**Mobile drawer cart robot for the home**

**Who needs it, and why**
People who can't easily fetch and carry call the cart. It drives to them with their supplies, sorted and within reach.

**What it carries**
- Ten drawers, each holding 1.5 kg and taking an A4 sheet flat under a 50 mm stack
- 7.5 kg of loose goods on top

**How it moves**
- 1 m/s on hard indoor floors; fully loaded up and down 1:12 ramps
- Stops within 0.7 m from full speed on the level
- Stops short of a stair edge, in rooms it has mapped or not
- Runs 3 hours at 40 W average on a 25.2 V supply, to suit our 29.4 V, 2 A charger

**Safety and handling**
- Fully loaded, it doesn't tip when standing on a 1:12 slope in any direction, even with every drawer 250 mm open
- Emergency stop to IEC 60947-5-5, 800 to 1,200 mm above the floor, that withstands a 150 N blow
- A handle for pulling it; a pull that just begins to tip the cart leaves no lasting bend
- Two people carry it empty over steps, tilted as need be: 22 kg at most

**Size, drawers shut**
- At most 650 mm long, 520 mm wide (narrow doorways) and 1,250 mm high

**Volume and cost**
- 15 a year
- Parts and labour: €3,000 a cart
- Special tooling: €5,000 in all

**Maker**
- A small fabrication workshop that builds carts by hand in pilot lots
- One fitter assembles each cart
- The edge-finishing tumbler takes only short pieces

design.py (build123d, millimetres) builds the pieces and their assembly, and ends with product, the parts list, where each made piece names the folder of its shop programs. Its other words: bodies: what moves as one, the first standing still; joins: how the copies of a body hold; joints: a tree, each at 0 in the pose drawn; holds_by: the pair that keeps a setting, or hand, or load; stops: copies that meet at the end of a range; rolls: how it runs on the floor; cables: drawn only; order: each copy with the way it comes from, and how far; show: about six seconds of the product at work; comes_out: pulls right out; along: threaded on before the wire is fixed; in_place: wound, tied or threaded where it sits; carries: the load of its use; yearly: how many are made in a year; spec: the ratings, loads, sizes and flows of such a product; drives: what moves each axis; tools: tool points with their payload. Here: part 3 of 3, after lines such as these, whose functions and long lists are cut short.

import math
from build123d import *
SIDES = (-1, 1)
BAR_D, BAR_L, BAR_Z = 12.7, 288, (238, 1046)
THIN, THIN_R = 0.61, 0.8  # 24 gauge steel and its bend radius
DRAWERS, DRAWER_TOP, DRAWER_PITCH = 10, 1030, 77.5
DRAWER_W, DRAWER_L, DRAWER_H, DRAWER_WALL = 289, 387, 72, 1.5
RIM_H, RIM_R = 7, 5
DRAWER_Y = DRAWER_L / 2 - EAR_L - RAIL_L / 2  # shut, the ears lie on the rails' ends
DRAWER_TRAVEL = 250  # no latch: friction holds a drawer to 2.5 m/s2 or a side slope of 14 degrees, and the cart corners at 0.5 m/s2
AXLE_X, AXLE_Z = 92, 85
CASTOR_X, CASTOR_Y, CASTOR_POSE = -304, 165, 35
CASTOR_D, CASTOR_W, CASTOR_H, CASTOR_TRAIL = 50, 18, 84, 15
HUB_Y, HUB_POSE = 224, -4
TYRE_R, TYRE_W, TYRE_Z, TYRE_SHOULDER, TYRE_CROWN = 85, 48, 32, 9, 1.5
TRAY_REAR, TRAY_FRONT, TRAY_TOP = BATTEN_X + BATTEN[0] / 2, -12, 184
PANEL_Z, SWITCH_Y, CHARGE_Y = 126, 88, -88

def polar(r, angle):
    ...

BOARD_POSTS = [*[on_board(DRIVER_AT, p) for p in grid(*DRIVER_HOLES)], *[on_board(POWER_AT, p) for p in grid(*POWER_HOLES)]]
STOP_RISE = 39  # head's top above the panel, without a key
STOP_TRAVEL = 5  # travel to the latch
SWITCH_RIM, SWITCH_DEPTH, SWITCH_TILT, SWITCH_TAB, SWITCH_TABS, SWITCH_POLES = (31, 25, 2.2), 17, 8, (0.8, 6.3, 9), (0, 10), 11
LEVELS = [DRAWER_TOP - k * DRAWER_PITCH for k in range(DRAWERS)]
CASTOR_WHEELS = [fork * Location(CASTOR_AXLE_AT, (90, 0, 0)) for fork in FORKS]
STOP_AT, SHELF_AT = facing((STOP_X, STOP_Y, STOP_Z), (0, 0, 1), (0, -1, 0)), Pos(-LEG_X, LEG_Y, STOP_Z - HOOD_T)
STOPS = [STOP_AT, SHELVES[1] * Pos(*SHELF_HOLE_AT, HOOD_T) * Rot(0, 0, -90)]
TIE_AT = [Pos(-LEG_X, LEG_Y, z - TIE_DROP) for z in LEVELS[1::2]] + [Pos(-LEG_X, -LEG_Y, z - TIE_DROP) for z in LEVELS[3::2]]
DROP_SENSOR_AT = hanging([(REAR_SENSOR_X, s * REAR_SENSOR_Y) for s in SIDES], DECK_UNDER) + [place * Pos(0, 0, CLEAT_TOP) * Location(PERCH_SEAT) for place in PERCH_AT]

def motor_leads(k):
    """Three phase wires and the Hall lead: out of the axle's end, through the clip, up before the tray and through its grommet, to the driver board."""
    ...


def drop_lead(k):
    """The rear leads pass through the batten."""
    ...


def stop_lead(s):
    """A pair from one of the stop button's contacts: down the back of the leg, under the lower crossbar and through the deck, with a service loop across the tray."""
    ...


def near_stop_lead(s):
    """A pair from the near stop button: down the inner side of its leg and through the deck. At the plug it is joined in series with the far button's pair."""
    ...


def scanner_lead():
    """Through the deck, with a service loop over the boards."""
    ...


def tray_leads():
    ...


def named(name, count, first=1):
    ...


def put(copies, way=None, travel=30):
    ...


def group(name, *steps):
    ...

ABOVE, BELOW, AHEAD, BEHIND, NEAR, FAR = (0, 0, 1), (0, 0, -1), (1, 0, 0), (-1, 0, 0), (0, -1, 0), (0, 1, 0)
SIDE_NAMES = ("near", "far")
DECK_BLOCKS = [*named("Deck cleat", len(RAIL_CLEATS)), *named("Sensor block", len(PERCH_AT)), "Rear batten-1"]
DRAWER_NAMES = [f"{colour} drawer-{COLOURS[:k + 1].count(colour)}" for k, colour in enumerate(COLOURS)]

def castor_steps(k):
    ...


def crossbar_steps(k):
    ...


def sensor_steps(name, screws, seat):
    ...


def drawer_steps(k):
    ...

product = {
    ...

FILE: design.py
    "joints": [
        *[{"name": f"{side} wheel", "type": "hinge", "on": "frame", "moves": f"{side} wheel", "at": [AXLE_X, s * (HUB_Y - TYRE_Z), AXLE_Z], "axis": [0, 1, 0]} for s, side in zip(SIDES, SIDE_NAMES)],
        *[{"name": f"{side} swivel", "type": "hinge", "on": "frame", "moves": f"{side} castor fork", "at": [CASTOR_X, s * CASTOR_Y, CASTOR_H], "axis": [0, 0, 1]} for s, side in zip(SIDES, SIDE_NAMES)],
        *[{"name": f"{side} castor wheel", "type": "hinge", "on": f"{side} castor fork", "moves": f"{side} castor wheel", "at": list(place.position), "axis": [*polar(1, CASTOR_POSE + 90), 0]}
          for place, side in zip(CASTOR_WHEELS, SIDE_NAMES)],
        *[{"name": f"drawer {k}", "type": "slide", "on": "frame", "moves": f"drawer {k}", "at": [0, DRAWER_Y, z - RIM_H], "axis": [0, -1, 0], "range": [0, DRAWER_TRAVEL], "comes_out": True}
          for k, z in enumerate(LEVELS, 1)],
        {"name": "stop button", "type": "slide", "on": "frame", "moves": "stop button", "at": list((STOP_AT * Pos(0, 0, STOP_RISE)).position), "axis": [0, 0, -1], "range": [0, STOP_TRAVEL],
         "holds_by": ["Emergency stop head-1", "Emergency stop body-1"]},
        {"name": "near stop button", "type": "slide", "on": "frame", "moves": "near stop button", "at": list((STOPS[1] * Pos(0, 0, STOP_RISE)).position), "axis": [0, 0, -1], "range": [0, STOP_TRAVEL],
         "holds_by": ["Emergency stop head-2", "Emergency stop body-2"]},
        {"name": "main switch", "type": "hinge", "on": "frame", "moves": "rocker", "at": [TRAY_REAR - SWITCH_RIM[2] / 2, SWITCH_Y, PANEL_Z], "axis": [0, 1, 0], "range": [0, 2 * SWITCH_TILT],
         "holds_by": ["Main switch rocker-1", "Main switch housing-1"]},
    ],
    "stops": [{"joint": f"drawer {k}", "at": 0, "between": [name, f"Drawer rail-{k}"]} for k, name in enumerate(DRAWER_NAMES, 1)],
    # Direct drive; 0.7 N m per ampere: 6 A rated, 15 A at peak.
    # The controller holds the cart to 1 m/s and 0.5 m/s2; on floor that it hasn't mapped, to 0.25 m/s ahead and 0.15 back, from which it stops in 45 and 20.
    # The drop sensors look at the floor in the wheels' tracks, 235 ahead of the tyres and 50 or more behind the castors.
    # The castors unload soonest with the top plate and the upper five drawers loaded, at 1.7 m/s2. So braking follows the wheels' speed and never passes 1 m/s2, whatever the load
    # (0.5 m from 1 m/s): on a stop, on lost commands and at a drop too. Down a ramp the cart goes 0.4 m/s at most and brakes at 0.4 m/s2.
    # Drive is cut when a wheel is blocked or the inertial sensor reads 7 degrees.
    "drives": [{"joint": f"{side} wheel", "by": [f"Hub motor stator-{k}", f"Hub motor rotor-{k}"], "rated": 4, "peak": 10, "speed": 675, "brake": False} for k, side in enumerate(SIDE_NAMES, 1)],
    "rolls": {"along": [1, 0, 0], "wheels": [[f"{side} wheel", f"Tyre-{k}"] for k, side in enumerate(SIDE_NAMES, 1)]},
    "tools": [{"on": "Top plate-1", "at": [0, 0, BAR_Z[1] + BAR_D / 2 + THIN], "payload_kg": 7.5}],
    "carries": [{"on": ["Top plate-1"], "newtons": 75}, *[{"on": [name], "newtons": 15} for name in DRAWER_NAMES]],
    # Rails:  battery 25.2 V (29.4 full), 20 A fuse -> main switch -> bypass relay (47 ohm across it) -> run relay -> driver board, 5 A running, 16 A at peak.
    #         25.2 V 0.3 A ahead of both relays, 2 A fuse, by the control lead: the driver board makes of it 12 V 0.3 A (gate drivers), 5 V 0.15 A (Hall and drop sensors)
    #         and 3.3 V 0.1 A (controller, inertial sensor), so that these stay alive in a stop.
    #         5 V 3 A from the power board's converter: the computer by its USB-C inlet, the scanner through the computer, and both relays' coils.
    #         Charge socket 29.4 V 2 A -> 3 A fuse and diode on the power board -> battery. A live charger holds the run relay off, whatever the controller asks.
    # Motors: each on its own bridge of the driver board, by three 1.5 mm2 wires and an MR30 plug; its Hall sensors by a five-core lead to the Hall input.
    # Inputs: four drop sensors by three-core leads to the driver board; the scanner by its USB lead to the computer. Plugs that mate carry the same signals.
    # Serial: the driver board's 3.3 V line goes to the computer's header: its TX to pin 33 (RXD5), its RX to pin 32 (TXD5), ground to pin 34. The 40-way socket is keyed at the clipped pin 40.
    # Start:  only on a start command. The controller closes the run relay, lets the resistor charge the bridges' capacitors (0.6 A) and then closes the bypass relay;
    #         the bridges' voltage at each step shows a welded contact. When that voltage falls away, the controller lets both relays go and waits for a new start.
    # Stop:   the two buttons are in series: one contact of each feeds both coils; the others go to the timers' break inputs, which hold the high sides off until the next start.
    #         The controller brakes by chopping the low sides, and on a 1:12 ramp holds the loaded cart to a creep of 0.06 m/s.
    # No power: the run relay's back contact lays the bridges on 1.95 ohm, and the motors brake through the transistors' diodes, with 1.1 N m each at 1 m/s:
    #         1.4 m/s2 empty and 0.8 with the worst load, under half of what unloads the castors; on a 1:12 ramp the loaded cart doesn't pass 1 m/s.
    # Off:    the main switch's second pole takes these resistors off, and the wheels roll freely: 4 N push the empty cart, a fifth of what lifts its castors.
    #         There is no holding brake: it is parked on the level. There is no fan.
    "cables": [*motor_leads(0), *motor_leads(1), *tray_leads(), *map(stop_lead, SIDES), *map(near_stop_lead, SIDES), scanner_lead(), *[drop_lead(k) for k in range(len(DROP_SENSOR_AT))]],
    "order": [
        put("Drive chassis-1"),

        group("near rail", put("Near deck rail-1"), put(named("Clinch nut M5", 3), ABOVE, 60), put("Clinch nut M4-1", NEAR, 50)), put("@near rail", ABOVE),
        group("far rail", put("Far deck rail-1"), put(named("Clinch nut M5", 3, 4), ABOVE, 60), put("Clinch nut M4-2", FAR, 50)), put("@far rail", ABOVE),
        put(named("Chassis screw", 6), ABOVE, 60),
        castor_steps(1), put("@near castor", BELOW), castor_steps(2), put("@far castor", BELOW), put(named("Block screw", 8), ABOVE, 60),
        group("deck", put("Deck-1"), put(DECK_BLOCKS, BELOW, 10), put(named("Leg socket", 4), ABOVE), put(named("Socket screw", 12), BELOW, 25),
              put(named("Drop sensor", 2), BELOW, 50), put(named("Sensor screw", 4), BELOW, 50),
              *[step for k, seat in enumerate(DROP_SENSOR_AT[2:]) for step in sensor_steps(f"Drop sensor-{k + 3}", named("Sensor screw", 2, 2 * k + 5), seat)],
              *sensor_steps("Laser scanner-1", named("Sensor screw", 2, 9), Location())),
        put("@deck", ABOVE, 40), put(named("Deck screw", 3), NEAR, 70), put(named("Deck screw", 3, 4), FAR, 70), put(named("Leg spacer", 4), ABOVE, 45),
        group("rack",
              group("handle side", put("Handle frame-1"), put(named("Leg insert", 2), BELOW, 20), put([f"Leg sleeve-{k}" for k in (1, 3, 5, 7)], BEHIND, 20),
                    put("Stop bracket-1", FAR), put("Stop bracket-2", BEHIND), put(named("Drawer rail", DRAWERS), AHEAD)), put("@handle side"),
              put([f"Saddle spacer-{k}" for k in (1, 3, 5, 7)], AHEAD),
              *[step for k in (1, 2, 3, 4) for step in (crossbar_steps(k), put(f"@crossbar {k}", AHEAD))],
              put([f"Rack screw-{k}" for k in (1, 3, 5, 7)], BEHIND, 35), put([f"Saddle spacer-{k}" for k in (2, 4, 6, 8)], AHEAD),
              group("post side", put(f"Drawer rail-{DRAWERS + 1}"), put(named("Post", 2), AHEAD), put(named("Drawer rail", DRAWERS - 1, DRAWERS + 2), BEHIND), put(named("Leg insert", 2, 3), BELOW, 20),
                    put([f"Leg sleeve-{k}" for k in (2, 4, 6, 8)], AHEAD, 20)),
              put("@post side", AHEAD), put([f"Rack screw-{k}" for k in (2, 4, 6, 8)], AHEAD, 35), put(named("Post cap", 2), ABOVE, 10), put("Top plate-1", ABOVE, 80)),
        put("@rack", ABOVE, 35), put(named("Leg bolt", 4), BELOW, 35),
        put("Handle label-1", BEHIND),
        *[step for k in (1, 2)
          for step in (put(f"Stop hood-{k}", ABOVE, 60), put([f"Emergency stop body-{k}", f"Emergency stop head-{k}"], ABOVE),
                       put(f"Emergency stop nut-{k}", BELOW, 55), put(f"Emergency stop contacts-{k}", BELOW, 55))],
        {**put(named("Cable tie", len(TIE_AT))), "in_place": "tied"},
        *[step for k, s in enumerate(SIDES, 1)
          for step in ({"put": [f"Hub motor stator-{k}", f"Hub motor rotor-{k}", f"Tyre-{k}"], "path": [[0, 0, -10], [0, 100 * s, 0]]},
                       put(f"Axle cap-{k}", BELOW), put(named("Axle bolt", 4, 4 * k - 3), BELOW, 45))],
        put(named("Cable clip", 2), BELOW), put(named("Clip screw", 2), BELOW, 15),
        *[{"put": [f"{name}-{k}"], "path": [[0, -60 * s, 0], [0, 0, -120]]} for k, s in zip((3, 4), SIDES) for name in ("Cable clip", "Clip screw")],
        group("tray", put("Electronics tray-1"), put(named("Standoff M3", len(BOARD_POSTS)) + named("Computer standoff", 4) + named("Clinch nut M4", 4, 3), BELOW, 15),
              put(named("Clinch nut M5", 2, 7), AHEAD, 15), put(named("Grommet", 2), AHEAD, 15),
              put(["Main switch housing-1", "Main switch rocker-1"], BEHIND, 50), put("Charge socket-1", BEHIND, 40), put("Charge socket nut-1", AHEAD, 20),
              put(["Driver board-1", "Power board-1", "Computer-1"], ABOVE, 80), put(named("Board screw", len(BOARD_POSTS)) + named("Computer screw", 4), ABOVE, 80),
              put("Battery-1", ABOVE, 85), group("strap", put("Battery strap-1"), put("Battery pad-1", BELOW, 70)), put("@strap", ABOVE, 85), put(named("Strap screw", 4), ABOVE, 85)),
        put("@tray", BELOW, 190), put(named("Tray screw", 6), BELOW, 20), put(named("Panel washer", 2), BEHIND, 40), put(named("Panel screw", 2), BEHIND, 70),
        *[step for k in range(DRAWERS, 0, -1) for step in (drawer_steps(k), put(f"@drawer {k}", NEAR, DRAWER_L + 20))],
    ],
    "show": [
        {"move": {"roll": 60, "near swivel": -CASTOR_POSE, "far swivel": -CASTOR_POSE}, "seconds": 0.6},
        {"move": {"roll": 500, "near castor wheel": 1000, "far castor wheel": 1000}, "seconds": 1.6},
        {"move": {"drawer 2": 220}, "seconds": 0.8}, {"move": {"drawer 2": 0, "drawer 5": 220}, "seconds": 0.8}, {"move": {"drawer 5": 0}, "seconds": 0.7},
        {"move": {"roll": 420, "near swivel": 180 - CASTOR_POSE, "far swivel": 180 - CASTOR_POSE}, "seconds": 0.6},
        {"move": {"roll": 0, "near castor wheel": 1960, "far castor wheel": 1960}, "seconds": 1.5},
    ],
    "spec": {"grams": 17200, "size": [574, 457, 1125], "volts": 25.2, "watts": 40, "run_hours": 3},
}
